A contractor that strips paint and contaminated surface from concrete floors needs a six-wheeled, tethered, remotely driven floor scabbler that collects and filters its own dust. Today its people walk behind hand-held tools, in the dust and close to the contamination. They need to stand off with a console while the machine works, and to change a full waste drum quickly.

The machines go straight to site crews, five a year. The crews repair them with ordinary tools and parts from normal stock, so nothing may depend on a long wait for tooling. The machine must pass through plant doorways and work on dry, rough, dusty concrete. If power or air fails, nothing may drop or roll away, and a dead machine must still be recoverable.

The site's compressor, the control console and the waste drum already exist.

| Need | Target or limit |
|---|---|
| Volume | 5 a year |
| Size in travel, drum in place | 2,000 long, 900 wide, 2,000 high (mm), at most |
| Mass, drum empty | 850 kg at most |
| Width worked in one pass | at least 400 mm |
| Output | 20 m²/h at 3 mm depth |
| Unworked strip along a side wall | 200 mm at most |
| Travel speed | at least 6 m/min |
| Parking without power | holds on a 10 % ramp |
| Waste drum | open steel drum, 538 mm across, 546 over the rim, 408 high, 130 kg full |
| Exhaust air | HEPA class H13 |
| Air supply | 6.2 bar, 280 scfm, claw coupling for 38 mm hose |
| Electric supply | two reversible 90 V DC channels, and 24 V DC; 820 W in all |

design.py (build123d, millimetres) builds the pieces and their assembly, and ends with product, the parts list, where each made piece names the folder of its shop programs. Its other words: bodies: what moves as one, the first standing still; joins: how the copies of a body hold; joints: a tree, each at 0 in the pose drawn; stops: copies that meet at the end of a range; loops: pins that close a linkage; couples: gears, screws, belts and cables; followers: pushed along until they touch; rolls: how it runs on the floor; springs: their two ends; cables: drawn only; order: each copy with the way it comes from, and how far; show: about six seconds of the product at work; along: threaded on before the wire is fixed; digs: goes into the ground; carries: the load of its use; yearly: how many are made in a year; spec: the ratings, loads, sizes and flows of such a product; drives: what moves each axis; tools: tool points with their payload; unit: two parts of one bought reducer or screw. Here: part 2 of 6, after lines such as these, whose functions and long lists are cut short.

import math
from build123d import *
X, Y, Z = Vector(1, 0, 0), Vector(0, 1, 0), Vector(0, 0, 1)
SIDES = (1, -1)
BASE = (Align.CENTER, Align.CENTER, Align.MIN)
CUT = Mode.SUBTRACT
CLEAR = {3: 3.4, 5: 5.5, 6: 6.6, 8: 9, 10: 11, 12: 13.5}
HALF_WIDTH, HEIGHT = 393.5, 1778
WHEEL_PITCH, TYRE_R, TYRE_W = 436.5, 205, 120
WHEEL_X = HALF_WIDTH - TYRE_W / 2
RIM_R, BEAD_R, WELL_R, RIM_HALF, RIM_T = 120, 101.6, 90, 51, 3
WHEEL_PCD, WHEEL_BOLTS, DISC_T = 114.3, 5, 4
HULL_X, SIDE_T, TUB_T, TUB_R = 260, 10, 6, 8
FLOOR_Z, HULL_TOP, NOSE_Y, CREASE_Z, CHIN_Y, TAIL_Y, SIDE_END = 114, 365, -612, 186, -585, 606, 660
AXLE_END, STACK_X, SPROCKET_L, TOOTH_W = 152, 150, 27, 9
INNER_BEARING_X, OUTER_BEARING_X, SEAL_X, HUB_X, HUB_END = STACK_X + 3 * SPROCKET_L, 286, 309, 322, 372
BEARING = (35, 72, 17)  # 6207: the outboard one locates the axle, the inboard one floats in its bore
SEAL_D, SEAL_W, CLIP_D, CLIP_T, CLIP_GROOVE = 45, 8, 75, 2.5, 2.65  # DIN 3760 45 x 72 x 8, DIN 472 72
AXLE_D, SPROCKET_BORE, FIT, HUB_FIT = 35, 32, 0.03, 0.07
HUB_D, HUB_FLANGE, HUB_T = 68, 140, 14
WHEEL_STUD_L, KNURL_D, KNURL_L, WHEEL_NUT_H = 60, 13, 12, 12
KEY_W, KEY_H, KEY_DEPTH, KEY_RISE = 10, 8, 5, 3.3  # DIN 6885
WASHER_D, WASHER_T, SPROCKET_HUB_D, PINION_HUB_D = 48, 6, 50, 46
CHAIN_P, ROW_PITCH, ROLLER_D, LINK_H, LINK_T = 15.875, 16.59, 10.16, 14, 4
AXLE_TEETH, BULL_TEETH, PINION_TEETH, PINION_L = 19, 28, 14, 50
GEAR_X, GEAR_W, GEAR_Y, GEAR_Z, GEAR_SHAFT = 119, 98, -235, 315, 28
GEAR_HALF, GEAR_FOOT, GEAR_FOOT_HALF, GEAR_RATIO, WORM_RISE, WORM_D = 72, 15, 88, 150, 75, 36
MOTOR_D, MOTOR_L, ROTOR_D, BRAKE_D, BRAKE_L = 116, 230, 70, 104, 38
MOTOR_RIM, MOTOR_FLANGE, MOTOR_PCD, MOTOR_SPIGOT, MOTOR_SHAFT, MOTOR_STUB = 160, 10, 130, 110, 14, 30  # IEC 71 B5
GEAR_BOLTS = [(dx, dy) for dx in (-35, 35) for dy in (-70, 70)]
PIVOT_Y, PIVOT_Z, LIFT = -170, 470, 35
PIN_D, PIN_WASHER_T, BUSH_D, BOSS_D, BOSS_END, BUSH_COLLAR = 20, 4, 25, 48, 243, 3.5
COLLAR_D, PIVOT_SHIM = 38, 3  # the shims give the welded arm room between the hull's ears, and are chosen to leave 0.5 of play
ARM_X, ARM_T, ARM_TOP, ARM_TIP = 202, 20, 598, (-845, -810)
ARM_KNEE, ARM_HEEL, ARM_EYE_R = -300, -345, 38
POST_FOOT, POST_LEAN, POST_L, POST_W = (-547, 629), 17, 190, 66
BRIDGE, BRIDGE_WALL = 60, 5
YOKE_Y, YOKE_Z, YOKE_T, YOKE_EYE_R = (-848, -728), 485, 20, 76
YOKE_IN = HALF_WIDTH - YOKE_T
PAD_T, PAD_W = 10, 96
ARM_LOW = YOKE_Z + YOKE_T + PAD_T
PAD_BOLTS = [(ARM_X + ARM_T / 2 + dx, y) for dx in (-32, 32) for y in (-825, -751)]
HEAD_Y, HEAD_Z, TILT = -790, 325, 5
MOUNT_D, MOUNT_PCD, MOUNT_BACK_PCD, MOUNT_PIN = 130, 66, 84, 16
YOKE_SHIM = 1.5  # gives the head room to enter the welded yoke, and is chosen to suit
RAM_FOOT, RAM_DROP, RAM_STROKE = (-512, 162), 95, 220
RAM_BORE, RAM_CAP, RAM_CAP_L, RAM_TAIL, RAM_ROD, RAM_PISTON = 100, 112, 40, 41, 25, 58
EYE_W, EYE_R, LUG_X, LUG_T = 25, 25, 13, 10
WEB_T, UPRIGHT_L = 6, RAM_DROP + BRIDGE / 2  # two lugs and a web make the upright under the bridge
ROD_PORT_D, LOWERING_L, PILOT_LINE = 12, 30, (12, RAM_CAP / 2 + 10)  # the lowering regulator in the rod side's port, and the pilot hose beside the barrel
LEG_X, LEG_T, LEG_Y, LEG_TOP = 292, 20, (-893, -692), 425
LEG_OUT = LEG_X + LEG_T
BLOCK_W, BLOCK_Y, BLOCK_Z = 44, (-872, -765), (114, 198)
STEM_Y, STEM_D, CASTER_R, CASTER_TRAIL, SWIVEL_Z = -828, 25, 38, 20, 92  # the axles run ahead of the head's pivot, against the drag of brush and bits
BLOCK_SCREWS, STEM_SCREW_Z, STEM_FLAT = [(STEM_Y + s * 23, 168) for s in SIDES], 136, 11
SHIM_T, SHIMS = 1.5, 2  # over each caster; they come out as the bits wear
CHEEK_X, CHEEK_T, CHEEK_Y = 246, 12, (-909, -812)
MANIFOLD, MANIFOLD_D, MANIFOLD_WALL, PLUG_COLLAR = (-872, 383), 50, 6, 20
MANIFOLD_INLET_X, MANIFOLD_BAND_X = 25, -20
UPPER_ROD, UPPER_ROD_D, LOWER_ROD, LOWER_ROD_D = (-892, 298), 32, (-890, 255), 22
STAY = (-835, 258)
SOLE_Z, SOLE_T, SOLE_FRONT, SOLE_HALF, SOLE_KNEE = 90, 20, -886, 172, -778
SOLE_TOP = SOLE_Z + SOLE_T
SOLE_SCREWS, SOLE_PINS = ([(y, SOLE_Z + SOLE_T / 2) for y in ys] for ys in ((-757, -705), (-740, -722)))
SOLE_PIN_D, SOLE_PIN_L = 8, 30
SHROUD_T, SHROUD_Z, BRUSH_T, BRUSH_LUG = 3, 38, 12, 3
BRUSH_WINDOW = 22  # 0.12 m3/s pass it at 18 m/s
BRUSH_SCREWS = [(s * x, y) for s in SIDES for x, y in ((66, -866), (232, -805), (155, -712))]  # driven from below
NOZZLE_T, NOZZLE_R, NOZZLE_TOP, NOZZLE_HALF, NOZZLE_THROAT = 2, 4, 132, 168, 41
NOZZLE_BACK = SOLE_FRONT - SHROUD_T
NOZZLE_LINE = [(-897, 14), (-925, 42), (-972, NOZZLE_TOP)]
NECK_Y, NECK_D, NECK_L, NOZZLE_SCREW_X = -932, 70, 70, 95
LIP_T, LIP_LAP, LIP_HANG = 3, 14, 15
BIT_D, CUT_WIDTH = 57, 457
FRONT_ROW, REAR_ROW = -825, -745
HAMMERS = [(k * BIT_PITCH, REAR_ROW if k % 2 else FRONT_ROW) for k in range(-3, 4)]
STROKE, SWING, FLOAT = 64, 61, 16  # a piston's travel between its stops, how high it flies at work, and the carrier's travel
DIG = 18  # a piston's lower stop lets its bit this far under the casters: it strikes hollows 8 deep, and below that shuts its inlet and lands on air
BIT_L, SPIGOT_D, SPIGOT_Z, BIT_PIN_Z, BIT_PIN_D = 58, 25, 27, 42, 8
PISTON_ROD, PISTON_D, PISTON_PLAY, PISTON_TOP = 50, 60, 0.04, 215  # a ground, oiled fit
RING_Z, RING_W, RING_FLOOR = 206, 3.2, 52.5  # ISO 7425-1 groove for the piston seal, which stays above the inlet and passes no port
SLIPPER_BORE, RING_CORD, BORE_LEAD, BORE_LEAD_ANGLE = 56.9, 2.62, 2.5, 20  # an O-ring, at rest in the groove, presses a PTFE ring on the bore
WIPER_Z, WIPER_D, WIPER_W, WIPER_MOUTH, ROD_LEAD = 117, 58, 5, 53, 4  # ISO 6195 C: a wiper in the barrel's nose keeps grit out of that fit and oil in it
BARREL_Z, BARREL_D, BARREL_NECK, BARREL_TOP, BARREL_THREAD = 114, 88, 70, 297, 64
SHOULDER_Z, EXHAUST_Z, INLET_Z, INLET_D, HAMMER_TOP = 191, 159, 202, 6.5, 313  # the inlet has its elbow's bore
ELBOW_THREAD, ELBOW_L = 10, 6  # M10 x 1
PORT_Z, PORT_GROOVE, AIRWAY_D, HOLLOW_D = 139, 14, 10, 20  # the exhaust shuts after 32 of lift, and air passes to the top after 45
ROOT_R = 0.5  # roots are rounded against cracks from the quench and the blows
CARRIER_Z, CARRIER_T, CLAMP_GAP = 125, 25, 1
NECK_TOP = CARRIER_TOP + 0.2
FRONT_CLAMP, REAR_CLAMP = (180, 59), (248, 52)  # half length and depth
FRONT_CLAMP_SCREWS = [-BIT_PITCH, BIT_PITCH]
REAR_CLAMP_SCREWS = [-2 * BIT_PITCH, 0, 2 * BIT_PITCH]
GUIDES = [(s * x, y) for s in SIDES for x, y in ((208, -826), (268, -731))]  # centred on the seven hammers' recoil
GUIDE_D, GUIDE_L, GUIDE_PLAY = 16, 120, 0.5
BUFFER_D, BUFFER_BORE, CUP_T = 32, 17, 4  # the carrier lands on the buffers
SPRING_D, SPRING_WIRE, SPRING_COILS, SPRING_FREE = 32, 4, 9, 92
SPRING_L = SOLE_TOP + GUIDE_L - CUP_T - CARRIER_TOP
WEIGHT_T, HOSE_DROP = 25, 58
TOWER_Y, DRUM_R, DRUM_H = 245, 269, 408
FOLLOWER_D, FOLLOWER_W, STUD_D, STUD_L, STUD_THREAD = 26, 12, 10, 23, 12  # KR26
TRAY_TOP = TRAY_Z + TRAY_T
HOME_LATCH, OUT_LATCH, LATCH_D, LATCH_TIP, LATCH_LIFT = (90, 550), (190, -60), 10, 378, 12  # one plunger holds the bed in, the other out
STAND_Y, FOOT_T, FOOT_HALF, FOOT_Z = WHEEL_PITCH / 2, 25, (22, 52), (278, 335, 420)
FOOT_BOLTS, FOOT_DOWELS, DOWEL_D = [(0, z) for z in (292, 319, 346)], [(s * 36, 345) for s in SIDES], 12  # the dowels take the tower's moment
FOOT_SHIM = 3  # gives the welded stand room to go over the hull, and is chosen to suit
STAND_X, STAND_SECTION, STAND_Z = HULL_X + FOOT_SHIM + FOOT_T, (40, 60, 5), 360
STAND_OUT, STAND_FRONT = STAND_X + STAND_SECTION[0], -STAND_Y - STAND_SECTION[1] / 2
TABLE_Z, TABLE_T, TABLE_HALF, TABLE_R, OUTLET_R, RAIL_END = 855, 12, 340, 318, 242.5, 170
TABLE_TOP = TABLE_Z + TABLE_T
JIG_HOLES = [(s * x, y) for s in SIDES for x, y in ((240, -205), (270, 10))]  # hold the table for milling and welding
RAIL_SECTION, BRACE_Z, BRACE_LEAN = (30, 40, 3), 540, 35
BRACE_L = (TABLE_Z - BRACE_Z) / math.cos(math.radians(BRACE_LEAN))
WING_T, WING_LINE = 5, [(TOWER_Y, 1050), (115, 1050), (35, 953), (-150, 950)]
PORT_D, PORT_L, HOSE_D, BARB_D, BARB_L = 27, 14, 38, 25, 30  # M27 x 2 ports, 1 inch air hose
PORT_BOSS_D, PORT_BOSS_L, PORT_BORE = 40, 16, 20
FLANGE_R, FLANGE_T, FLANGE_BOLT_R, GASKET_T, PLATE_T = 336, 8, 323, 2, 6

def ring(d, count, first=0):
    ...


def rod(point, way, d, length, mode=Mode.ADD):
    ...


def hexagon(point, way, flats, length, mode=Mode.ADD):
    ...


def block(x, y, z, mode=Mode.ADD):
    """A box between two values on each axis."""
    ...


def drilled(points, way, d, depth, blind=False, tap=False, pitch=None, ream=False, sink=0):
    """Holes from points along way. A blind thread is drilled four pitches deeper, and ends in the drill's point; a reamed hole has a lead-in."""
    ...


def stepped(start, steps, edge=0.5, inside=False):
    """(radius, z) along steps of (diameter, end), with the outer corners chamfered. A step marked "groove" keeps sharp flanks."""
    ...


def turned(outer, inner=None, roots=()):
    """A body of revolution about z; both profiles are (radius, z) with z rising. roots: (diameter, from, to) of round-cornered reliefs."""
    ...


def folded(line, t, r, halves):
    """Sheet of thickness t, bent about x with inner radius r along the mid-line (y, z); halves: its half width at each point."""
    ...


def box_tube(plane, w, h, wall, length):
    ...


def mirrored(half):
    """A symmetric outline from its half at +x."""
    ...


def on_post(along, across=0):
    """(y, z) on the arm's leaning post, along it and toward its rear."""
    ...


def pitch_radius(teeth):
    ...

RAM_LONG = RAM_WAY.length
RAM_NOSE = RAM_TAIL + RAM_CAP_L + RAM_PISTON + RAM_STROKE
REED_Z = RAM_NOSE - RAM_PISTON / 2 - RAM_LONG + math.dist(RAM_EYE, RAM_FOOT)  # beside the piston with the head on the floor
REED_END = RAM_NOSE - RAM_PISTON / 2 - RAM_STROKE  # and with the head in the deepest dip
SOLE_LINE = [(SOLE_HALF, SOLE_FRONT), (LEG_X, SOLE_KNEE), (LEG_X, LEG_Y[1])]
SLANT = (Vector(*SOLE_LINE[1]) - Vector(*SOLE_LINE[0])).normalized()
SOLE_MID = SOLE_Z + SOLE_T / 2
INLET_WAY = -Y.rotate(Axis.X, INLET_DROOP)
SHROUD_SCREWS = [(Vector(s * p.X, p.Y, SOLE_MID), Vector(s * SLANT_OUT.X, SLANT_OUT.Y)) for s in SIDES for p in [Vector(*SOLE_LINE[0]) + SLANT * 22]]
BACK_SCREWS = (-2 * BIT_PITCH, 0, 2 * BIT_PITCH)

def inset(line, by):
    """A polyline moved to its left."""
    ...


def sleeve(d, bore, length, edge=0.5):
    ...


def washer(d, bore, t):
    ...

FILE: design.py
def make_tyre():
    w, seat = TYRE_W / 2, RIM_HALF - RIM_T
    with BuildPart() as tyre:
        with BuildSketch(Plane.XZ):
            with BuildLine():
                Polyline((RIM_R, seat), (BEAD_R, seat), (BEAD_R, seat - 14), (RIM_R, seat - 12))
                ThreePointArc((RIM_R, seat - 12), (156, w - 11), (TYRE_R - 22, 34))
                SagittaArc((TYRE_R - 22, 34), (TYRE_R - 22, -34), 8)
                ThreePointArc((TYRE_R - 22, -34), (156, 11 - w), (RIM_R, 12 - seat))
                Polyline((RIM_R, 12 - seat), (BEAD_R, 14 - seat), (BEAD_R, -seat), (RIM_R, -seat))
                ThreePointArc((RIM_R, -seat), (157, -w), (TYRE_R - 11, -seat))
                SagittaArc((TYRE_R - 11, -seat), (TYRE_R - 11, seat), -11)
                ThreePointArc((TYRE_R - 11, seat), (157, w), (RIM_R, seat))
            make_face()
            with Locations(*((TYRE_R - 1 - abs(z) / 8, z) for z in (-30, -10, 10, 30))):
                Rectangle(10, 4, mode=CUT)
        revolve(axis=Axis.Z)
        with Locations(*((0, 0, s * (seat - 2)) for s in SIDES)):
            with PolarLocations(TYRE_R - 4, 44):
                Box(20, 4, 20, mode=CUT)
    return tyre.part


def make_rim():
    seat, disc = RIM_HALF - RIM_T, HUB_X + HUB_T - WHEEL_X
    outer = [(RIM_R, RIM_HALF + 1), (RIM_R, seat), (BEAD_R, seat), (BEAD_R, 30), (WELL_R, 14)]
    inner = [(WELL_R - RIM_T, 0), (WELL_R - RIM_T, 16), (BEAD_R - 2, RIM_HALF + 1), outer[0]]
    with BuildPart() as rim:
        with BuildSketch(Plane.XZ):
            with BuildLine():
                Polyline(*outer, *((r, -z) for r, z in outer[::-1]))
                for s in SIDES:
                    FilletPolyline(*((r, s * z) for r, z in inner), radius=12)
            make_face()
            Polygon((HUB_D / 2 + 0.1, disc), (WELL_R - 1, disc), (WELL_R - 1, disc + DISC_T), (HUB_D / 2 + 0.1, disc + DISC_T), align=None)
        revolve(axis=Axis.Z)
        with Locations(*ring(WHEEL_PCD, WHEEL_BOLTS)):
            Cylinder(6.5, 40, mode=CUT)
        rod((0, 92, 26), (0, -0.8, 1), 8, 24)  # valve stem
    return rim.part


def make_wheel_stud():
    """Its knurled shoulder is pressed into the hub's flange from behind."""
    with BuildPart() as bolt:
        turned(stepped(-4, [(19, 0), (KNURL_D + 0.05, KNURL_L), (12, WHEEL_STUD_L)], 0.8))
    return bolt.part


def make_wheel_nut():
    with BuildPart() as part:  # DIN 6923
        turned([(13, 0), (13, 1.8), (9, 3.6)])
        hexagon((0, 0, 0), Z, 18, WHEEL_NUT_H)
        rod((0, 0, 0), Z, 12, WHEEL_NUT_H, CUT)
    return part.part


def bearing_ring(outer):
    bore, d, w = BEARING
    split, gap = bore + (d - bore) * 0.45, 0.1 * outer
    race = [(split / 2 + gap + dr, w / 2 + dz) for dr, dz in ((0, -4.5 - gap), (5, -2 - gap), (5, 2 + gap), (0, 4.5 + gap))]
    with BuildPart() as part:
        if outer:
            turned(stepped(0, [(d, w)], 1), [(race[0][0], 0), *race, (race[0][0], w)])
        else:
            turned([(race[0][0], 0), *race, (race[0][0], w)], stepped(0, [(bore, w)], 1, inside=True))
    return part.part


def make_circlip():
    with BuildPart() as clip:
        rod((0, 0, 0), Z, CLIP_D, CLIP_T)
        rod((0, 0, 0), Z, 65, CLIP_T, CUT)
        block((0, CLIP_D), (-9, 9), (0, CLIP_T), CUT)
    return clip.part


def make_key(length):
    with BuildPart() as key:
        with BuildSketch(Plane.YZ):
            SlotOverall(length, KEY_W, rotation=90)
        extrude(amount=KEY_H)
    return key.part


def tooth_rows(teeth, rows):
    r, seat = pitch_radius(teeth), ROLLER_D / 2 + 0.15
    with BuildSketch(*(Plane.XY.offset(k * ROW_PITCH) for k in range(rows)), mode=Mode.PRIVATE) as outline:
        Circle(r + 4)
        with PolarLocations(r, teeth):
            Circle(seat, mode=CUT)
            Polygon((-1.9, -4.85), (5, -7.8), (5, 7.8), (-1.9, 4.85), align=None, mode=CUT)
    extrude(outline.sketch, TOOTH_W, dir=Z)


def make_platewheel(teeth, rows=1):
    width = (rows - 1) * ROW_PITCH + TOOTH_W
    with BuildPart() as wheel:
        tooth_rows(teeth, rows)
        rod((0, 0, 0), Z, 2 * round(pitch_radius(teeth) - 10), width)
        rod((0, 0, 0), Z, SPROCKET_HUB_D, width, CUT)
    return wheel.part


def make_pinion():
    with BuildPart() as pinion:
        tooth_rows(PINION_TEETH, 2)
        rod((0, 0, 0), Z, PINION_HUB_D, PINION_L)
        rod((0, 0, 0), Z, GEAR_SHAFT, PINION_L, CUT)
        block((0, GEAR_SHAFT / 2 + KEY_RISE), (-4, 4), (0, PINION_L), CUT)
    return pinion.part


def make_chain(first, second, rows=1):
    """A roller chain in the y-z plane round two sprockets (y, z, teeth), each with a gap at its top."""
    (a, ra), (b, rb) = ((Vector(y, z), pitch_radius(n)) for y, z, n in (first, second))
    heading, spread = math.atan2((b - a).Y, (b - a).X), math.acos((ra - rb) / (b - a).length)
    wraps = []
    for centre, r, teeth, start, angle in ((a, ra, first[2], heading + spread, 2 * (math.pi - spread)), (b, rb, second[2], heading - spread, 2 * spread)):
        turns = sorted((math.pi / 2 + 2 * math.pi * k / teeth - start + 0.1) % (2 * math.pi) - 0.1 for k in range(teeth))
        wraps.append([centre + Vector(math.cos(start + t), math.sin(start + t)) * r for t in turns if t < angle + 0.1])
    pins = []
    for wrap, following in (wraps, wraps[::-1]):
        run = following[0] - wrap[-1]
        count = round(run.length / CHAIN_P)
        pins += wrap + [wrap[-1] + run * (k / count) for k in range(1, count)]
    loop = [tuple(p)[:2] for p in (pins[-1], *pins, pins[0])]
    inner = ((rows - 1) * ROW_PITCH + TOOTH_W) / 2 + 0.3
    with BuildPart() as chain:
        with BuildSketch(Plane.YZ, mode=Mode.PRIVATE) as band:
            Polygon(*inset(loop, -4.5)[1:-1], align=None)
            Polygon(*inset(loop, 4.5)[1:-1], align=None, mode=CUT)
            with Locations(*pins):
                Circle(LINK_H / 2)
        for x, t in [((inner + LINK_T / 2) * s, LINK_T) for s in SIDES] + [(0, ROW_PITCH - TOOTH_W - 0.6)] * (rows - 1):
            extrude(Pos(x - t / 2, 0, 0) * band.sketch, t, dir=X)
        with BuildSketch(Plane.YZ):
            with Locations(*pins):
                Circle(ROLLER_D / 2)
        extrude(amount=inner, both=True)
    return chain.part


def make_reducer():
    """Its output axis is x, and the motor stands toward -y. The lever on top draws a dog clutch out of the worm wheel, so that a dead machine can be towed."""
    w, inlet = GEAR_W / 2, (0, -GEAR_HALF, WORM_RISE)
    with BuildPart() as case:
        block((-w + 6, w - 6), (-GEAR_HALF + 8, GEAR_HALF - 8), (-GEAR_HALF, WORM_RISE + 44))
        fillet(case.edges().filter_by(Axis.X).group_by(Axis.Z)[-1], 18)
        block((-w, w), (-GEAR_FOOT_HALF, GEAR_FOOT_HALF), (-GEAR_HALF, GEAR_FOOT - GEAR_HALF))
        rod((20, 0, WORM_RISE + 44), Z, 22, 12)
        block((-45, 20), (-6, 6), (WORM_RISE + 50, WORM_RISE + 56))
        rod((-w, 0, 0), X, 104, GEAR_W)
        rod(inlet, Y, 80, 2 * GEAR_HALF)
        rod(inlet, Y, MOTOR_RIM, MOTOR_FLANGE)
        rod((-w, 0, 0), X, GEAR_SHAFT + 12.1, GEAR_W, CUT)
        rod((-17, 0, 0), X, 2 * WORM_RISE - WORM_D + 4, 34, CUT)
        rod(inlet, Y, 25.1, 2 * GEAR_HALF - 6, CUT)
        rod((0, -30, WORM_RISE), Y, WORM_D + 6, 60, CUT)
        rod(inlet, Y, MOTOR_SPIGOT + 0.1, 4, CUT)
        for x, z in ring(MOTOR_PCD, 4, 45):
            rod((x, -GEAR_HALF, WORM_RISE + z), Y, 8, MOTOR_FLANGE, CUT)
        for x, y in GEAR_BOLTS:
            rod((x, y, -GEAR_HALF), Z, 10, GEAR_FOOT, CUT)
    return case.part


def make_worm():
    with BuildPart() as worm:
        turned(stepped(7 - 2 * GEAR_HALF, [(25, -GEAR_HALF - 29.8), (WORM_D, 29.8 - GEAR_HALF), (25, -5)]))
        rod((0, 0, 0), -Z, MOTOR_SHAFT, MOTOR_STUB + 1, CUT)
        block((0, MOTOR_SHAFT / 2 + 2.3), (-2.5, 2.5), (-MOTOR_STUB - 1, 0), CUT)
    return worm.part


def make_motor():
    with BuildPart() as motor:
        turned(stepped(-3.5, [(MOTOR_SPIGOT, 0), (MOTOR_RIM, MOTOR_FLANGE), (MOTOR_D - 4, MOTOR_L - 55), (MOTOR_D, MOTOR_L)], 1))
        block((45, 88), (-26, 26), (60, 125))  # terminal box
        rod((74, 0, 125), Z, 20, 14)
        rod((-MOTOR_D / 2 - 5, 0, MOTOR_L - 34), X, 22, MOTOR_D + 10)  # brush caps
        rod((0, 0, -4), Z, MOTOR_SHAFT + 3.1, MOTOR_L + 4, CUT)
        rod((0, 0, 20), Z, ROTOR_D + 1.5, MOTOR_L - 40, CUT)
        for x, y in ring(MOTOR_PCD, 4, 45):
            rod((x, y, 0), Z, CLEAR[8], MOTOR_FLANGE, CUT)
    return motor.part


def make_motor_brake():
    """Springs set it whenever its 24 V fail; the lever frees the motor for service."""
    with BuildPart() as brake:
        turned(stepped(MOTOR_L, [(BRAKE_D, MOTOR_L + BRAKE_L)], 2))
        rod((0, 0, MOTOR_L + BRAKE_L / 2), X, 8, BRAKE_D / 2 + 24)
        rod((0, 0, MOTOR_L), Z, MOTOR_SHAFT + 3.1, BRAKE_L - 8, CUT)
    return brake.part


def make_armature():
    with BuildPart() as armature:
        turned(stepped(-MOTOR_STUB, [(MOTOR_SHAFT - FIT, -4), (MOTOR_SHAFT + 3, 20.2), (30, 30), (ROTOR_D - 12, 48), (ROTOR_D, MOTOR_L - 70), (ROTOR_D - 12, MOTOR_L - 50),
                                     (40, MOTOR_L - 20.2), (MOTOR_SHAFT + 3, MOTOR_L + BRAKE_L - 12)]))
        block((0, MOTOR_SHAFT / 2 + 2), (-2.5, 2.5), (2 - MOTOR_STUB, -6))
    return armature.part


def make_output_shaft():
    end = STACK_X + 2 * SPROCKET_L + ROW_PITCH + TOOTH_W - GEAR_X
    with BuildPart() as shaft:
        turned(stepped(-GEAR_W / 2, [(GEAR_SHAFT + 12, end - PINION_L), (GEAR_SHAFT - FIT, end - 1)]))
        rod((0, 0, -16.8), Z, 2 * WORM_RISE - WORM_D - 1, 33.6)  # worm wheel
        block((0, GEAR_SHAFT / 2 + 3), (-4, 4), (end - PINION_L, end - 3))
        rod((0, 0, end - 1), -Z, 12, 28, CUT)
    return shaft.part


def make_follower_stud():
    with BuildPart() as stud:
        turned([(STUD_D / 2, -STUD_L), (STUD_D / 2, 0), (8, 0), (8, 1), (6, 1), (6, FOLLOWER_W + 1.2), (8, FOLLOWER_W + 1.2), (8, FOLLOWER_W + 2.2)])
        hexagon((0, 0, FOLLOWER_W + 2.2), -Z, 5, 5, CUT)
    return stud.part


def make_drum():
    with BuildPart() as drum:
        body = DRUM_R - 4
        hoops = [p for z in (DRUM_H / 3, 2 * DRUM_H / 3) for p in ((body, z - 14), (DRUM_R + 3, z - 3), (DRUM_R + 3, z + 3), (body, z + 14))]
        turned([(DRUM_R, 0), (DRUM_R, 14), (body, 16), *hoops, (body, DRUM_H - 12), (DRUM_R + 4, DRUM_H - 9), (DRUM_R + 4, DRUM_H - 3), (DRUM_R, DRUM_H)],
               [(body - 2, 0), (body - 2, 10), (0, 10), (0, 11.2), (body - 1.2, 11.2), *((r - 1.2, z) for r, z in hoops), (body - 1.2, DRUM_H)])
    return drum.part


def make_latch_body():
    with BuildPart() as body:
        rod((0, 0, 0), -Z, 20, 26)
        hexagon((0, 0, 0), Z, 24, 10)
        rod((0, 0, 10), -Z, LATCH_D + 0.1, 36, CUT)
        rod((0, 0, -2), -Z, 14, 18, CUT)
    return body.part


def make_latch_pin():
    r, tip = LATCH_D / 2, LATCH_TIP - TRAY_TOP
    with BuildPart() as pin:
        turned([(r - 2, tip), (r, tip + 1.5), (r, -20), (6.9, -20), (6.9, -2 - LATCH_LIFT), (r, -2 - LATCH_LIFT), (r, 11), (9, 11), (9, 19), (15, 23), (15, 28), (11, 31)])
    return pin.part


# ---------------------------------------------------------------- arm

def make_arm_plate():
    w = POST_W / 2
    eye = lambda angle: (PIVOT_Y + ARM_EYE_R * math.cos(math.radians(angle)), PIVOT_Z + ARM_EYE_R * math.sin(math.radians(angle)))
    front, rear = on_post(0, -w), on_post(0, w)
    with BuildPart() as arm:
        with BuildSketch(Plane.YZ):
            with BuildLine():
                Polyline(eye(55), (ARM_KNEE, ARM_TOP), (rear[0] + 62, ARM_TOP), rear, on_post(POST_L, w), on_post(POST_L, -w), front, (front[0] - 24, ARM_TOP),
                         (ARM_TIP[1], ARM_TOP), (ARM_TIP[0], ARM_LOW), (ARM_HEEL, ARM_LOW), eye(243))
                ThreePointArc(eye(243), eye(330), eye(55))
            make_face()
            with Locations((PIVOT_Y, PIVOT_Z)):
                Circle(BOSS_D / 2 + 0.15, mode=CUT)
        extrude(amount=ARM_T)
    return arm.part


def make_pivot_boss():
    with BuildPart() as boss:
        rod((0, 0, 0), Z, BOSS_D, BOSS_END - ARM_X + 8)
        drilled([(0, 0, 0)], Z, BUSH_D, BOSS_END - ARM_X + 8, ream=True)
    return boss.part


def make_pivot_bush():
    with BuildPart() as bush:
        turned(stepped(-40, [(BUSH_D + 0.04, 0), (COLLAR_D, BUSH_COLLAR)]), stepped(-40, [(PIN_D + 0.08, BUSH_COLLAR)], inside=True))
    return bush.part


def make_pivot_shim():
    return washer(COLLAR_D + 6, PIN_D + 0.5, PIVOT_SHIM)


def tie_rod(d, half, thread):
    with BuildPart() as bar:
        rod((-half, 0, 0), X, d, 2 * half)
        for s in SIDES:
            drilled([(s * half, 0, 0)], X * -s, thread, 2 * thread + 4, blind=True, tap=True)
    return bar.part


def pivot_pin(half):
    with BuildPart() as pin:
        turned(stepped(-half, [(PIN_D, half)], 1))
        for s in SIDES:
            drilled([(0, 0, s * half)], Z * -s, 8, 14, blind=True, tap=True)
    return pin.part


def make_pivot_shaft():
    return pivot_pin(HULL_X)


def make_cylinder_pin():
    return pivot_pin(LUG_X + LUG_T)


def make_pin_washer():
    return washer(32, CLEAR[8], PIN_WASHER_T)


def make_bridge():
    with BuildPart() as bridge:
        box_tube(Plane.YZ.offset(-ARM_X), BRIDGE, BRIDGE, BRIDGE_WALL, 2 * ARM_X)
    return bridge.part


def make_rod_lug():
    half = BRIDGE / 2
    with BuildPart() as lug:
        with BuildSketch(Plane.YZ) as outline:
            Polygon(*mirrored([(half, -UPRIGHT_L), (half, -half)]), align=None)
            fillet(outline.vertices().sort_by_distance((half, -UPRIGHT_L, 0))[0], half)
        extrude(amount=LUG_T)
        drilled([(0, 0, -RAM_DROP)], X, PIN_D + FIT, LUG_T, ream=True)
    return lug.part


def make_lug_web():
    """Closes the lugs in front, and laps onto the bridge."""
    with BuildPart() as web:
        with BuildSketch(Plane.XZ.offset(BRIDGE / 2)):
            with Locations((0, -UPRIGHT_L / 2)):
                RectangleRounded(2 * (LUG_X + LUG_T), UPRIGHT_L, 3)
        extrude(amount=WEB_T)
    return web.part


def make_foot_pad():
    with BuildPart() as pad:
        with BuildSketch():
            with Locations((0, sum(YOKE_Y) / 2)):
                RectangleRounded(PAD_W, YOKE_Y[1] - YOKE_Y[0], 6)
            with Locations(*((x - ARM_X - ARM_T / 2, y) for x, y in PAD_BOLTS)):
                Circle(CLEAR[12] / 2, mode=CUT)
        extrude(amount=PAD_T)
    return pad.part


def make_yoke_bar():
    with BuildPart() as bar:
        block((-HALF_WIDTH, HALF_WIDTH), YOKE_Y, (0, YOKE_T))
        drilled([(s * x, y, YOKE_T) for s in SIDES for x, y in PAD_BOLTS], -Z, 12, YOKE_T, tap=True)
    return bar.part


def yoke_plate(side):
    with BuildPart() as plate:
        with BuildSketch(Plane.YZ):
            Polygon((YOKE_Y[0], YOKE_Z), (YOKE_Y[0], HEAD_Z), (YOKE_Y[1], HEAD_Z), (YOKE_Y[1], YOKE_Z), align=None)
            with Locations((HEAD_Y, HEAD_Z)):
                Circle(YOKE_EYE_R)
        extrude(amount=side * YOKE_T)
        drilled([(side * YOKE_T, HEAD_Y + y, HEAD_Z + z) for y, z in ring(MOUNT_PCD, 5, 90)], X * -side, CLEAR[8], YOKE_T, sink=2.24 * 8)
        drilled([(side * YOKE_T, HEAD_Y, HEAD_Z)], X * -side, MOUNT_PIN - 0.02, YOKE_T, ream=True)  # an undersize reamer, for the pin's press fit
    return plate.part


def make_left_yoke_plate():
    return yoke_plate(1)


def make_right_yoke_plate():
    return yoke_plate(-1)


def make_yoke_shim():
    with BuildPart() as shim:
        with BuildSketch():
            Circle(MOUNT_D / 2 - 10)
            Circle(MOUNT_PIN / 2 + 0.5, mode=CUT)
            with Locations(*ring(MOUNT_PCD, 5)):
                Circle(CLEAR[8] / 2, mode=CUT)
        extrude(amount=YOKE_SHIM)
    return shim.part


def make_cylinder_barrel():
    half = RAM_CAP / 2
    with BuildPart() as barrel:
        for z in (RAM_TAIL, RAM_NOSE):
            block((-half, half), (-half, half), (z, z + RAM_CAP_L))
        fillet(barrel.edges().filter_by(Axis.Z), 10)
        rod((0, 0, RAM_TAIL), Z, RAM_BORE + 8, RAM_NOSE - RAM_TAIL)
        rod((0, 0, RAM_NOSE), Z, 55, RAM_CAP_L + 25)
        for x, y in ring(89 * math.sqrt(2), 4, 45):
            rod((x, y, RAM_TAIL), Z, 10, RAM_NOSE - RAM_TAIL + RAM_CAP_L + 6)
        block((-EYE_W / 2, EYE_W / 2), (-EYE_R, EYE_R), (0, RAM_TAIL))
        rod((-EYE_W / 2, 0, 0), X, 2 * EYE_R, EYE_W)
        rod((0, half, RAM_NOSE + RAM_CAP_L / 2), -Y, ROD_PORT_D, 10, CUT)
        block((-18, 18), (half, half + 16), (RAM_TAIL + 4, RAM_TAIL + RAM_CAP_L - 4))  # pilot check valve and restrictor
        rod((0, -half, RAM_NOSE + RAM_CAP_L / 2), -Y, 34, 22)  # end lock: a sprung bolt holds the raised head until air lowers it
        block((-6, 6), (RAM_BORE / 2, RAM_BORE / 2 + 14), (REED_END - 15, REED_Z + 15))  # head-down switch: three reeds in parallel keep it closed to the stroke's end
        rod((-EYE_W / 2, 0, 0), X, PIN_D + 0.1, EYE_W, CUT)
        rod((0, 0, RAM_TAIL + RAM_CAP_L), Z, RAM_BORE, RAM_PISTON + RAM_STROKE, CUT)
        rod((0, 0, RAM_NOSE), Z, RAM_ROD + 0.1, RAM_CAP_L + 30, CUT)
    return barrel.part


def make_cylinder_rod():
    with BuildPart() as ram:
        rod((0, 0, RAM_NOSE), -Z, RAM_BORE - 0.1, RAM_PISTON)
        rod((0, 0, RAM_NOSE), Z, RAM_ROD, RAM_LONG - RAM_NOSE - 75)
        hexagon((0, 0, RAM_LONG - 75), Z, 32, 28)
        block((-10, 10), (-14, 14), (RAM_LONG - 47, RAM_LONG))
        rod((-EYE_W / 2, 0, RAM_LONG), X, 2 * EYE_R, EYE_W)
        rod((-EYE_W / 2, 0, RAM_LONG), X, PIN_D + 0.1, EYE_W, CUT)
    return ram.part


# ---------------------------------------------------------------- head

MOUNT_L, MOUNT_FLANGE, MOUNT_LUG, MOUNT_BACK = YOKE_IN - YOKE_SHIM - LEG_OUT, 14, (12, 32), 19
MOUNT_RUBBER = (50, 60), (21, 45)  # radii and ends: 43 N m a degree each, against 12.5 by which the casters' load tips the head


def mount_lug(extra, z, mode):
    """The sector by which the isolator's core meets its housing."""
    with BuildSketch(Plane.XZ.rotated((0, 0, -15 - extra)), mode=Mode.PRIVATE) as section:
        Polygon((10, z[0]), (MOUNT_LUG[1] + 0.1 * extra, z[0]), (MOUNT_LUG[1] + 0.1 * extra, z[1]), (10, z[1]), align=None)
    revolve(section.sketch, Axis.Z, 30 + 2 * extra, mode=mode)


def make_isolator_body():
    end = MOUNT_L - MOUNT_FLANGE - 0.5
    with BuildPart() as body:
        turned([(MOUNT_D / 2, 0), (MOUNT_D / 2, 16), (MOUNT_D / 2 + 3, 24), (MOUNT_D / 2 + 3, end - 10), (MOUNT_D / 2 - 2, end)])
        rod((0, 0, 6), Z, 2 * MOUNT_LUG[0] + 0.1, end, CUT)
        rod((0, 0, MOUNT_BACK), Z, 2 * MOUNT_RUBBER[0][1], end, CUT)
        mount_lug(TILT, (6, MOUNT_BACK), CUT)
        for x, y in ring(MOUNT_BACK_PCD, 4, 45):
            rod((x, y, 0), Z, 10, MOUNT_BACK - 1, CUT)
    return body.part


def make_isolator_core():
    with BuildPart() as core:
        turned(stepped(6.5, [(2 * MOUNT_LUG[0], MOUNT_BACK + 0.5), (2 * MOUNT_RUBBER[0][0], MOUNT_L - MOUNT_FLANGE), (MOUNT_D - 20, MOUNT_L)], 1.5))
        mount_lug(0, (8, MOUNT_BACK + 1), Mode.ADD)
        rod((0, 0, MOUNT_L), -Z, MOUNT_PIN + FIT, 22, CUT)
        for x, y in ring(MOUNT_PCD, 5):
            rod((x, y, MOUNT_L), -Z, 8, MOUNT_FLANGE + 4, CUT)
    return core.part


def make_isolator_rubber():
    """Bonded to housing and core."""
    (bore, r), (start, end) = MOUNT_RUBBER
    with BuildPart() as rubber:
        turned([(r, start), (r, end)], [(bore - 1, start), (bore - 1, end)])
    return rubber.part


def make_leg():
    front, rear = LEG_Y
    with BuildPart() as leg:
        with BuildSketch(Plane.YZ) as outline:
            Polygon((front, LEG_TOP), (front, 215), (BLOCK_Y[0], BLOCK_Z[1]), (BLOCK_Y[0], BLOCK_Z[0]), (SOLE_KNEE, BLOCK_Z[0]), (SOLE_KNEE + 40, SHROUD_Z), (rear, SHROUD_Z),
                    (rear, LEG_TOP - 70), (rear - 70, LEG_TOP), align=None)
            fillet(outline.vertices(), 6)
        extrude(amount=LEG_T)
        drilled([(0, *MANIFOLD)], X, CLEAR[12], LEG_T)
        drilled([(0, y, z) for y, z in (STAY, *SOLE_SCREWS)], X, CLEAR[10], LEG_T)
        drilled([(0, y, z) for y, z in SOLE_PINS], X, SOLE_PIN_D, LEG_T)
        drilled([(0, y, z) for y, z in BLOCK_SCREWS], X, CLEAR[10], LEG_T)
        drilled([(0, HEAD_Y + y, HEAD_Z + z) for y, z in ring(MOUNT_BACK_PCD, 4, 45)], X, CLEAR[10], LEG_T)
    return leg.part


def caster_block(side):
    with BuildPart() as holder:
        block((-BLOCK_W / 2, BLOCK_W / 2), BLOCK_Y, BLOCK_Z)
        fillet(holder.edges().filter_by(Axis.Z), 2)
        drilled([(0, STEM_Y, BLOCK_Z[1])], -Z, STEM_D, BLOCK_Z[1] - BLOCK_Z[0], ream=True)
        drilled([(-side * BLOCK_W / 2, y, z) for y, z in BLOCK_SCREWS], X * side, 10, 23, blind=True, tap=True)
        drilled([(0, BLOCK_Y[0], STEM_SCREW_Z)], Y, 12, STEM_Y - BLOCK_Y[0] - 10, tap=True)
    return holder.part


def make_left_caster_block():
    return caster_block(1)


def make_right_caster_block():
    return caster_block(-1)


def make_caster_stem():
    with BuildPart() as stem:
        rod((0, 0, 100), Z, STEM_D - 0.05, 92)
        block((-STEM_D, STEM_D), (-STEM_D, -STEM_FLAT), (STEM_SCREW_Z - 12, STEM_SCREW_Z + 8), CUT)  # the flat keeps it in its block
        with Locations((0, 0, SWIVEL_Z)):
            Box(BLOCK_W + 6, 70, BLOCK_Z[0] - SHIMS * SHIM_T - SWIVEL_Z, align=BASE)
        rod((0, 0, SWIVEL_Z), Z, 20.1, 6, CUT)
        rod((0, 0, SWIVEL_Z + 6), Z, 30.1, 5.2, CUT)
    return stem.part


def make_caster_fork():
    race = SWIVEL_Z - 10
    with BuildPart() as fork:
        turned([(29, race), (29, SWIVEL_Z), (10, SWIVEL_Z), (10, SWIVEL_Z + 6.1), (15, SWIVEL_Z + 6.1), (15, SWIVEL_Z + 11)])  # race and kingpin
        with BuildSketch(Plane.YZ):
            Polygon((-22, race + 1), (CASTER_TRAIL - 12, CASTER_R - 6), (CASTER_TRAIL + 12, CASTER_R - 6), (26, race + 1), align=None)
            with Locations((CASTER_TRAIL, CASTER_R)):
                Circle(16)
        extrude(amount=4, both=True)
        rod((-4, CASTER_TRAIL, CASTER_R), X, 12.1, 8, CUT)
    return fork.part


def make_depth_shim():
    return washer(BLOCK_W - 2, STEM_D + 0.5, SHIM_T)


def make_caster_wheel():
    half = [(6, 4.3), (CASTER_R - 4, 4.3), (CASTER_R, 8), (CASTER_R, 20), (CASTER_R - 4, 24), (24, 24), (22, 20), (11, 20), (9, 25)]
    with BuildPart() as wheel:
        turned([*((r, -z) for r, z in half[::-1]), *half])
    return wheel.part


def make_cheek():
    front, rear = CHEEK_Y
    with BuildPart() as cheek:
        with BuildSketch(Plane.YZ) as outline:
            Polygon((front, 416), (front, 236), (rear, 236), (rear, 330), (rear - 28, 416), align=None)
            fillet(outline.vertices(), 10)
        extrude(amount=CHEEK_T)
        drilled([(0, *MANIFOLD)], X, CLEAR[12], CHEEK_T)
        drilled([(0, *UPPER_ROD), (0, *LOWER_ROD)], X, CLEAR[10], CHEEK_T)
        drilled([(0, *STAY)], X, 10, CHEEK_T, tap=True)
    return cheek.part


def make_cheek_spacer():
    return sleeve(32, CLEAR[12], LEG_X - CHEEK_X - CHEEK_T)


def make_upper_rod():
    return tie_rod(UPPER_ROD_D, CHEEK_X, 10)


def make_lower_rod():
    return tie_rod(LOWER_ROD_D, CHEEK_X, 10)


def make_manifold():
    half, r = CHEEK_X - PLUG_COLLAR, MANIFOLD_D / 2
    with BuildPart() as manifold:
        rod((-half, 0, 0), X, MANIFOLD_D, 2 * half)
        rod((-half, 0, 0), X, MANIFOLD_D - 2 * MANIFOLD_WALL, 2 * half, CUT)
        drilled([(x, 0, r) for x, y in HAMMERS], -Z, ELBOW_THREAD, 10, tap=True, pitch=1)
        drilled([X * MANIFOLD_INLET_X + INLET_WAY * r], -INLET_WAY, PORT_BORE, 12)
    return manifold.part


def make_manifold_boss():
    """Its seat lies on the manifold, whose axis is z; the port faces +x."""
    half, face, foot = PORT_BOSS_D / 2, MANIFOLD_D / 2 + PORT_BOSS_L, 17
    with BuildPart() as boss:
        with BuildSketch():
            Polygon((foot, -half), (face, -half), (face, half), (foot, half), align=None)
            Circle(MANIFOLD_D / 2, mode=CUT)
        extrude(amount=half, both=True)
        drilled([(face, 0, 0)], -X, PORT_D, face - foot, tap=True, pitch=2)
    return boss.part

def make_manifold_plug():
    with BuildPart() as plug:
        turned(stepped(0, [(MANIFOLD_D - 2 * MANIFOLD_WALL - 0.4, 16), (MANIFOLD_D, 16 + PLUG_COLLAR)], 1))
        drilled([(0, 0, 16 + PLUG_COLLAR)], -Z, 12, 19, blind=True, tap=True)
    return plug.part


def make_sole_plate():
    with BuildPart() as sole:
        with BuildSketch() as outline:
            Polygon(*mirrored(SOLE_LINE), align=None)
            fillet(outline.vertices().group_by(Axis.Y)[0], SHROUD_T + 1)
            with Locations(*HAMMERS):
                Circle(BIT_D / 2 + 2, mode=CUT)
        extrude(amount=SOLE_T)
        drilled([(x, y, SOLE_T) for x, y in GUIDES], -Z, 12, SOLE_T, tap=True)
        drilled([(x, y, 0) for x, y in BRUSH_SCREWS], Z, 5, 11, blind=True, tap=True)
        for s in SIDES:
            drilled([(s * LEG_X, y, z - SOLE_Z) for y, z in SOLE_SCREWS], X * -s, 10, 18, blind=True, tap=True)
            drilled([(s * LEG_X, y, z - SOLE_Z) for y, z in SOLE_PINS], X * -s, SOLE_PIN_D, SOLE_PIN_L - LEG_T + 2, blind=True)
        for point, out in SHROUD_SCREWS:
            drilled([point - Z * SOLE_Z], -out, 6, 12, blind=True, tap=True)
        drilled([(s * NOZZLE_SCREW_X, SOLE_FRONT, SOLE_T / 2) for s in SIDES], Y, 6, 14, blind=True, tap=True)
        drilled([(x, LEG_Y[1], SOLE_T / 2) for x in BACK_SCREWS], -Y, 6, 12, blind=True, tap=True)
    return sole.part


def make_dust_seal():
    with BuildPart() as seal:
        with BuildSketch():
            Polygon(*mirrored([(160, -868), (180, -845), (180, -800), (240, -780), (240, -708)]), align=None)
            with Locations(*HAMMERS):
                Circle(PISTON_ROD / 2 - 0.25, mode=CUT)  # its lips wipe the rods
        extrude(amount=GASKET_T)
    return seal.part


def make_shroud():
    """Folded about its own x axis, which stands upright in the head."""
    end = tuple(Vector(*SOLE_LINE[1]) - SLANT * 6)[:2]
    line = inset([(-end[0], end[1]), (-SOLE_HALF, SOLE_FRONT), (SOLE_HALF, SOLE_FRONT), end], -SHROUD_T / 2)
    middle = (SHROUD_Z + SOLE_TOP) / 2
    with BuildPart() as shroud:
        folded(line, SHROUD_T, SHROUD_T, (SOLE_TOP - SHROUD_Z) / 2)
        for s in SIDES:
            rod((SOLE_MID - middle, s * NOZZLE_SCREW_X, SOLE_FRONT), -Z, CLEAR[6], 2 * SHROUD_T, CUT)
        for point, out in SHROUD_SCREWS:
            rod((SOLE_MID - middle, point.X, point.Y), (0, out.X, out.Y), CLEAR[6], 2 * SHROUD_T, CUT)
    return shroud.part


def make_rear_shield():
    with BuildPart() as shield:
        block((-LEG_X, LEG_X), (0, SHROUD_T), (SHROUD_Z, SOLE_TOP))
        for x in BACK_SCREWS:
            rod((x, 0, SOLE_MID), Y, CLEAR[6], SHROUD_T, CUT)
    return shield.part


def make_brush():
    line = mirrored(SOLE_LINE)
    loop = [line[-1], *line, line[0]]
    with BuildPart() as brush:
        with BuildSketch():
            Polygon(*inset(loop, 1)[1:-1], align=None)
            Polygon(*inset(loop, 1 + BRUSH_T)[1:-1], align=None, mode=CUT)
        extrude(amount=SOLE_Z)
        block((20 - NOZZLE_HALF, NOZZLE_HALF - 20), (SOLE_FRONT, SOLE_FRONT + 2 * BRUSH_T), (0, BRUSH_WINDOW), CUT)
        for x, y in BRUSH_SCREWS:
            rod((x, y, SOLE_Z), -Z, 18, BRUSH_LUG)
            rod((x, y, SOLE_Z), -Z, CLEAR[5], BRUSH_LUG, CUT)
    return brush.part


def nozzle_half(z):
    """Half the fan's inner width at a height."""
    low = NOZZLE_LINE[0][1]
    return NOZZLE_HALF + (NOZZLE_THROAT - NOZZLE_HALF) * (z - low) / (NOZZLE_TOP - low)


NOZZLE_REAR = NOZZLE_BACK - NOZZLE_T
NOZZLE_SLOPE = Vector(NOZZLE_THROAT - NOZZLE_HALF, 0, NOZZLE_TOP - NOZZLE_LINE[0][1]).normalized()


def make_nozzle_front():
    with BuildPart() as front:
        folded(NOZZLE_LINE, NOZZLE_T, NOZZLE_R, [nozzle_half(z + 1) for y, z in NOZZLE_LINE])
    return front.part


def make_nozzle_back():
    with BuildPart() as back:
        with BuildSketch(Plane.XZ):
            Polygon(*mirrored([(nozzle_half(SHROUD_Z), SHROUD_Z), (nozzle_half(SHROUD_Z), SOLE_TOP), (nozzle_half(SOLE_TOP) + 4, SOLE_TOP), (NOZZLE_THROAT + 3, NOZZLE_TOP + 1)]), align=None)
            with Locations(*((s * NOZZLE_SCREW_X, SOLE_MID) for s in SIDES)):
                Circle(CLEAR[6] / 2, mode=CUT)
        extrude(amount=NOZZLE_T)
    return back.part


def make_nozzle_side():
    """In its own plane: x runs up the slope, y is the head's. Under the shroud it reaches back to the brush."""
    slope = lambda z: (min(z, NOZZLE_TOP - 1) - NOZZLE_LINE[0][1]) / NOZZLE_SLOPE.Z
    edge, tab = [(slope(z), y - NOZZLE_T) for y, z in NOZZLE_LINE], slope(SHROUD_Z - 2)
    with BuildPart() as side:
        with BuildSketch():
            Polygon(*edge, (edge[-1][0], NOZZLE_REAR), (tab, NOZZLE_REAR), (tab, SOLE_FRONT), (0, SOLE_FRONT), align=None)
        extrude(amount=NOZZLE_T / 2, both=True)
    return side.part


def make_nozzle_lip():
    """Carries the nozzle's front on to the floor, so that the air comes in through the brush and sweeps the bits; y runs up its slope from the sheet's edge."""
    half = NOZZLE_HALF - 3
    with BuildPart() as lip:
        with BuildSketch():
            Polygon(*mirrored([(half, -LIP_HANG), (half, 0), (half - 11, LIP_LAP)]), align=None)
        extrude(amount=LIP_T)
    return lip.part


def make_nozzle_top():
    with BuildPart() as top:
        with BuildSketch():
            Polygon(*mirrored([(NOZZLE_THROAT + 3, NOZZLE_LINE[2][0] - 3), (NOZZLE_THROAT + 3, NOZZLE_REAR)]), align=None)
            with Locations((0, NECK_Y)):
                Circle(NECK_D / 2 - NOZZLE_T, mode=CUT)
        extrude(amount=NOZZLE_T)
    return top.part


def plain_tube(d, wall, length):
    with BuildPart() as tube:
        rod((0, 0, 0), Z, d, length)
        rod((0, 0, 0), Z, d - 2 * wall, length, CUT)
    return tube.part


def make_nozzle_neck():
    return plain_tube(NECK_D, NOZZLE_T, NECK_L)


def make_hose_clamp():
    with BuildPart() as clamp:
        turned([(NECK_D / 2 + 5, 0), (NECK_D / 2 + 7, 3), (NECK_D / 2 + 7, 20), (NECK_D / 2 + 5, 20), (NECK_D / 2 + 5, 26), (NECK_D / 2 + 7, 26), (NECK_D / 2 + 7, 52), (NECK_D / 2 + 5, 55)], [(NECK_D / 2, 0), (NECK_D / 2, 55)])
        for z in (11, 38):
            rod((-16, -NECK_D / 2 - 10, z), X, 11, 32)
    return clamp.part


def make_carrier():
    (x1, y1), (x2, y2) = GUIDES[:2]
    front, rear = FRONT_ROW + CLAMP_GAP / 2, REAR_ROW - CLAMP_GAP / 2
    with BuildPart() as carrier:
        with BuildSketch() as outline:
            Polygon(*mirrored([(FRONT_CLAMP[0] + 3, front), (FRONT_CLAMP[0] + 3, y1 - 22), (x1 + 14, y1 - 22), (x2 + 21, y2 - 49), (x2 + 21, y2 + 20),
                               (REAR_CLAMP[0] + 3, y2 + 20), (REAR_CLAMP[0] + 3, rear)]), align=None)
            fillet([v for v in outline.vertices() if min(abs(v.Y - front), abs(v.Y - rear)) < 0.01], 9)
            with Locations(*HAMMERS):
                Circle(BARREL_NECK / 2, mode=CUT)
        extrude(amount=CARRIER_T)
        drilled([(x, y, CARRIER_T) for x, y in GUIDES], -Z, GUIDE_D + GUIDE_PLAY, CARRIER_T, sink=GUIDE_D + 1.5)
        drilled([(x, front, CARRIER_T / 2) for x in FRONT_CLAMP_SCREWS], Y, 12, 25, blind=True, tap=True)
        drilled([(x, rear, CARRIER_T / 2) for x in REAR_CLAMP_SCREWS], -Y, 12, 25, blind=True, tap=True)
    return carrier.part


def clamp_bar(row, way, size, screws):
    half, depth = size
    with BuildPart() as bar:
        with BuildSketch() as outline:
            Polygon(*mirrored([(half, row + way * CLAMP_GAP / 2), (half, row + way * depth)]), align=None)
            chamfer([v for v in outline.vertices() if abs(v.Y - row) < 1], 9)
            with Locations(*(p for p in HAMMERS if p[1] == row)):
                Circle(BARREL_NECK / 2, mode=CUT)
        extrude(amount=CARRIER_T)
        drilled([(x, row + way * depth, CARRIER_T / 2) for x in screws], Y * -way, CLEAR[12], depth)
    return bar.part


def make_front_clamp():
    return clamp_bar(FRONT_ROW, -1, FRONT_CLAMP, FRONT_CLAMP_SCREWS)


def make_rear_clamp():
    return clamp_bar(REAR_ROW, 1, REAR_CLAMP, REAR_CLAMP_SCREWS)


def make_recoil_spring():
    return plain_tube(SPRING_D, SPRING_WIRE, SPRING_L)


def make_guide_screw():
    with BuildPart() as screw:
        turned(stepped(-18, [(12, 0), (GUIDE_D - 0.06, GUIDE_L), (24, GUIDE_L + 11)]))
        hexagon((0, 0, GUIDE_L + 11), -Z, 8, 6, CUT)
    return screw.part


def make_buffer_cup():
    """Seats the spring under the screw's head; its stem guides the spring, and ends the carrier's rise."""
    seat = SPRING_L - FLOAT
    with BuildPart() as cup:
        turned(stepped(0, [(SPRING_D - 2 * SPRING_WIRE - 1, seat), (SPRING_D + 2, seat + CUP_T)], 0.3), stepped(0, [(GUIDE_D + 0.2, seat + CUP_T)], 0.3, inside=True))
    return cup.part


def make_recoil_weight():
    with BuildPart() as weight:
        with BuildSketch() as outline:
            Polygon(*mirrored([(160, FRONT_ROW - 28), (236, REAR_ROW - 22), (236, REAR_ROW + 38)]), align=None)
            fillet(outline.vertices(), 12)
            with Locations(*((x, y + HOSE_DROP) for x, y in HAMMERS if y == FRONT_ROW)):
                Circle(15, mode=CUT)
        extrude(amount=WEIGHT_T)
        drilled([(x, y, WEIGHT_T) for x, y in HAMMERS], -Z, CLEAR[12], WEIGHT_T)
    return weight.part


def make_hammer_barrel():
    """Valveless: air under the piston's head lifts it until its groove lets air through to the top; near the floor the groove meets the exhaust."""
    top = PISTON_TOP + STROKE
    bore = stepped(BARREL_Z, [(WIPER_MOUTH, WIPER_Z), (WIPER_D, WIPER_Z + WIPER_W, "groove"), (PISTON_ROD, SHOULDER_Z),
                              (PISTON_D, top - 3), (BARREL_THREAD + 0.5, top + 3, "groove"), (BARREL_THREAD, BARREL_TOP)], inside=True)
    mouth = bore.index((PISTON_D / 2, top - 3))
    lead_in = [(PISTON_D / 2, top - 3 - BORE_LEAD), (PISTON_D / 2 + BORE_LEAD * math.tan(math.radians(BORE_LEAD_ANGLE)), top - 3)]  # closes the piston seal as it goes in
    with BuildPart() as barrel:
        turned(stepped(BARREL_Z, [(BARREL_D, CARRIER_Z), (BARREL_NECK, NECK_TOP, "groove"), (BARREL_D, BARREL_TOP)], 1), [*bore[:mouth], *lead_in, *bore[mouth + 1:]],
               [(BARREL_NECK, z, z + 2 * ROOT_R) for z in (CARRIER_Z, NECK_TOP - 2 * ROOT_R)])
        drilled([(0, BARREL_D / 2, INLET_Z)], -Y, INLET_D, 16)
        drilled([(0, BARREL_D / 2, INLET_Z)], -Y, ELBOW_THREAD, ELBOW_L + 1.5, blind=True, tap=True, pitch=1)
        for s in SIDES:
            drilled([(s * BARREL_D / 2, 0, EXHAUST_Z)], X * -s, AIRWAY_D, BARREL_D / 2 - 10)
    return barrel.part


def make_hammer_cap():
    top = PISTON_TOP + STROKE
    with BuildPart() as cap:
        turned(stepped(top, [(BARREL_THREAD, BARREL_TOP - 4), (BARREL_THREAD - 3, BARREL_TOP, "groove"), (BARREL_D, HAMMER_TOP)], 1.5))
        drilled([(0, 0, HAMMER_TOP)], -Z, 12, 19, blind=True, tap=True)
        drilled([(s * 32, 0, HAMMER_TOP) for s in SIDES], -Z, 8, 7, blind=True)  # for a pin spanner
    return cap.part


def make_piston():
    spigot, shank = (SPIGOT_D - 0.3, BIT_L - DIG), (PISTON_ROD - PISTON_PLAY, SHOULDER_Z)
    port = PISTON_ROD - 5, PORT_Z - PORT_GROOVE / 2, PORT_Z + PORT_GROOVE / 2
    head, groove = PISTON_D - PISTON_PLAY, (RING_FLOOR + 2 * ROOT_R, RING_Z, RING_Z + RING_W)
    with BuildPart() as piston:
        turned([*stepped(SPIGOT_Z - DIG, [spigot])[:2], (spigot[0] / 2, spigot[1]), (shank[0] / 2 - 1, spigot[1]), (shank[0] / 2, spigot[1] + ROD_LEAD),
                *stepped(spigot[1], [(shank[0], port[1]), (port[0], port[2], "groove"), shank, (head, groove[1]), (groove[0], groove[2], "groove"), (head, PISTON_TOP)])[2:]],
               roots=[port, groove, *((d, z - 2 * ROOT_R, z) for d, z in (spigot, shank))])
        drilled([(0, 0, PISTON_TOP)], -Z, HOLLOW_D, PISTON_TOP - PORT_Z + AIRWAY_D / 2 + 1, blind=True)
        drilled([(0, shank[0] / 2, PORT_Z)], -Y, AIRWAY_D, shank[0])
        drilled([(0, SPIGOT_D / 2, BIT_PIN_Z - DIG)], -Y, BIT_PIN_D, SPIGOT_D)
    return piston.part


def make_rod_seal():
    """One lip faces the grit, the other the oil."""
    lip, waist, back = PISTON_ROD / 2 - 0.3, PISTON_ROD / 2 + 0.4, WIPER_D / 2
    with BuildPart() as seal:
        turned([(lip + 0.6, -2), (WIPER_MOUTH / 2, 0), (back, 0), (back, WIPER_W - 0.5), (back - 2, WIPER_W / 2), (lip + 1, WIPER_W - 0.5)],
               [(lip, -2), (waist, 0), (waist, WIPER_W / 2), (lip, WIPER_W - 0.5)])
    return seal.part


def make_piston_seal():
    return sleeve(PISTON_D, SLIPPER_BORE, RING_W - 0.2, 0.3)


def make_o_ring(bore, cord):
    with BuildPart() as seal:
        Torus((bore + cord) / 2, cord / 2)
    return seal.part


def make_bit():
    with BuildPart() as bit:
        turned([(BIT_D / 2 - 1, 3), (BIT_D / 2, 4), (BIT_D / 2, 17), (21, 28), (21, BIT_L)])
        with Locations((0, 0, 0), *ring(BIT_D - 10, 8)):
            Cone(0.6, 3.5, 3, align=BASE)
        rod((0, 0, SPIGOT_Z - 1), Z, SPIGOT_D, BIT_L, CUT)
        rod((0, -BIT_D / 2, BIT_PIN_Z), Y, BIT_PIN_D, BIT_D, CUT)
    return bit.part


# ---------------------------------------------------------------- stand

def make_post_foot():
    with BuildPart() as foot:
        with BuildSketch(Plane.YZ) as outline:
            Polygon(*mirrored([(FOOT_HALF[0], FOOT_Z[0]), (FOOT_HALF[1], FOOT_Z[1]), (FOOT_HALF[1], FOOT_Z[2])]), align=None)
            fillet(outline.vertices(), 8)
        extrude(amount=FOOT_T)
        drilled([(FOOT_T, y, z) for y, z in FOOT_BOLTS], -X, CLEAR[10], FOOT_T)
        drilled([(FOOT_T, y, z) for y, z in FOOT_DOWELS], -X, DOWEL_D, FOOT_T, ream=True)
    return foot.part


def make_foot_shim():
    with BuildPart() as shim:
        with BuildSketch(Plane.YZ) as outline:
            Polygon(*mirrored([(FOOT_HALF[0], FOOT_Z[0]), (FOOT_HALF[1], FOOT_Z[1]), (FOOT_HALF[1], HULL_TOP - 1)]), align=None)
            fillet(outline.vertices(), 8)
            with Locations(*FOOT_BOLTS, *FOOT_DOWELS):
                Circle(CLEAR[12] / 2, mode=CUT)
        extrude(amount=FOOT_SHIM)
    return shim.part


def make_post():
    with BuildPart() as post:
        box_tube(Plane.XY, *STAND_SECTION, TABLE_Z - STAND_Z)
    return post.part


def make_brace():
    w, h, wall = RAIL_SECTION
    sin, cos = math.sin(math.radians(BRACE_LEAN)), math.cos(math.radians(BRACE_LEAN))
    with BuildPart() as brace:
        box_tube(Plane.XY.offset(-h), h, w, wall, BRACE_L + 2 * h)
        split(bisect_by=Plane((0, 0, 0), z_dir=(cos, 0, sin)))  # face against the post
        split(bisect_by=Plane((0, 0, BRACE_L), z_dir=(-sin, 0, cos)), keep=Keep.BOTTOM)  # face under the table
    return brace.part


def make_table():
    """Square in front, where it lies on the posts; behind the side rails it runs in to the chamber's round."""
    corner = Vector(TABLE_HALF, RAIL_END - TOWER_Y)
    tangent = (corner.normalized() * TABLE_R).rotate(Axis.Z, math.degrees(math.acos(TABLE_R / corner.length)))
    with BuildPart() as table:
        with BuildSketch():
            Polygon(*mirrored([(TABLE_HALF, STAND_FRONT), (TABLE_HALF, RAIL_END), (tangent.X, TOWER_Y + tangent.Y)]), align=None)
            with Locations((0, TOWER_Y)):
                Circle(TABLE_R)
                Circle(OUTLET_R, mode=CUT)
            with Locations((0, -165)):
                RectangleRounded(300, 100, 20, mode=CUT)  # way for hoses and leads
            with Locations(*JIG_HOLES):
                Circle(CLEAR[8] / 2, mode=CUT)
        extrude(amount=TABLE_T)
    return table.part


def make_side_rail():
    with BuildPart() as rail:
        box_tube(Plane.XZ.offset(-RAIL_END + 6), *RAIL_SECTION, RAIL_END - STAND_FRONT - 12)
    return rail.part


def make_wing():
    with BuildPart() as wing:
        with BuildSketch(Plane.YZ):
            Polygon((WING_LINE[-1][0], TABLE_TOP), (WING_LINE[0][0], TABLE_TOP), *WING_LINE, align=None)
        extrude(amount=WING_T)
    return wing.part
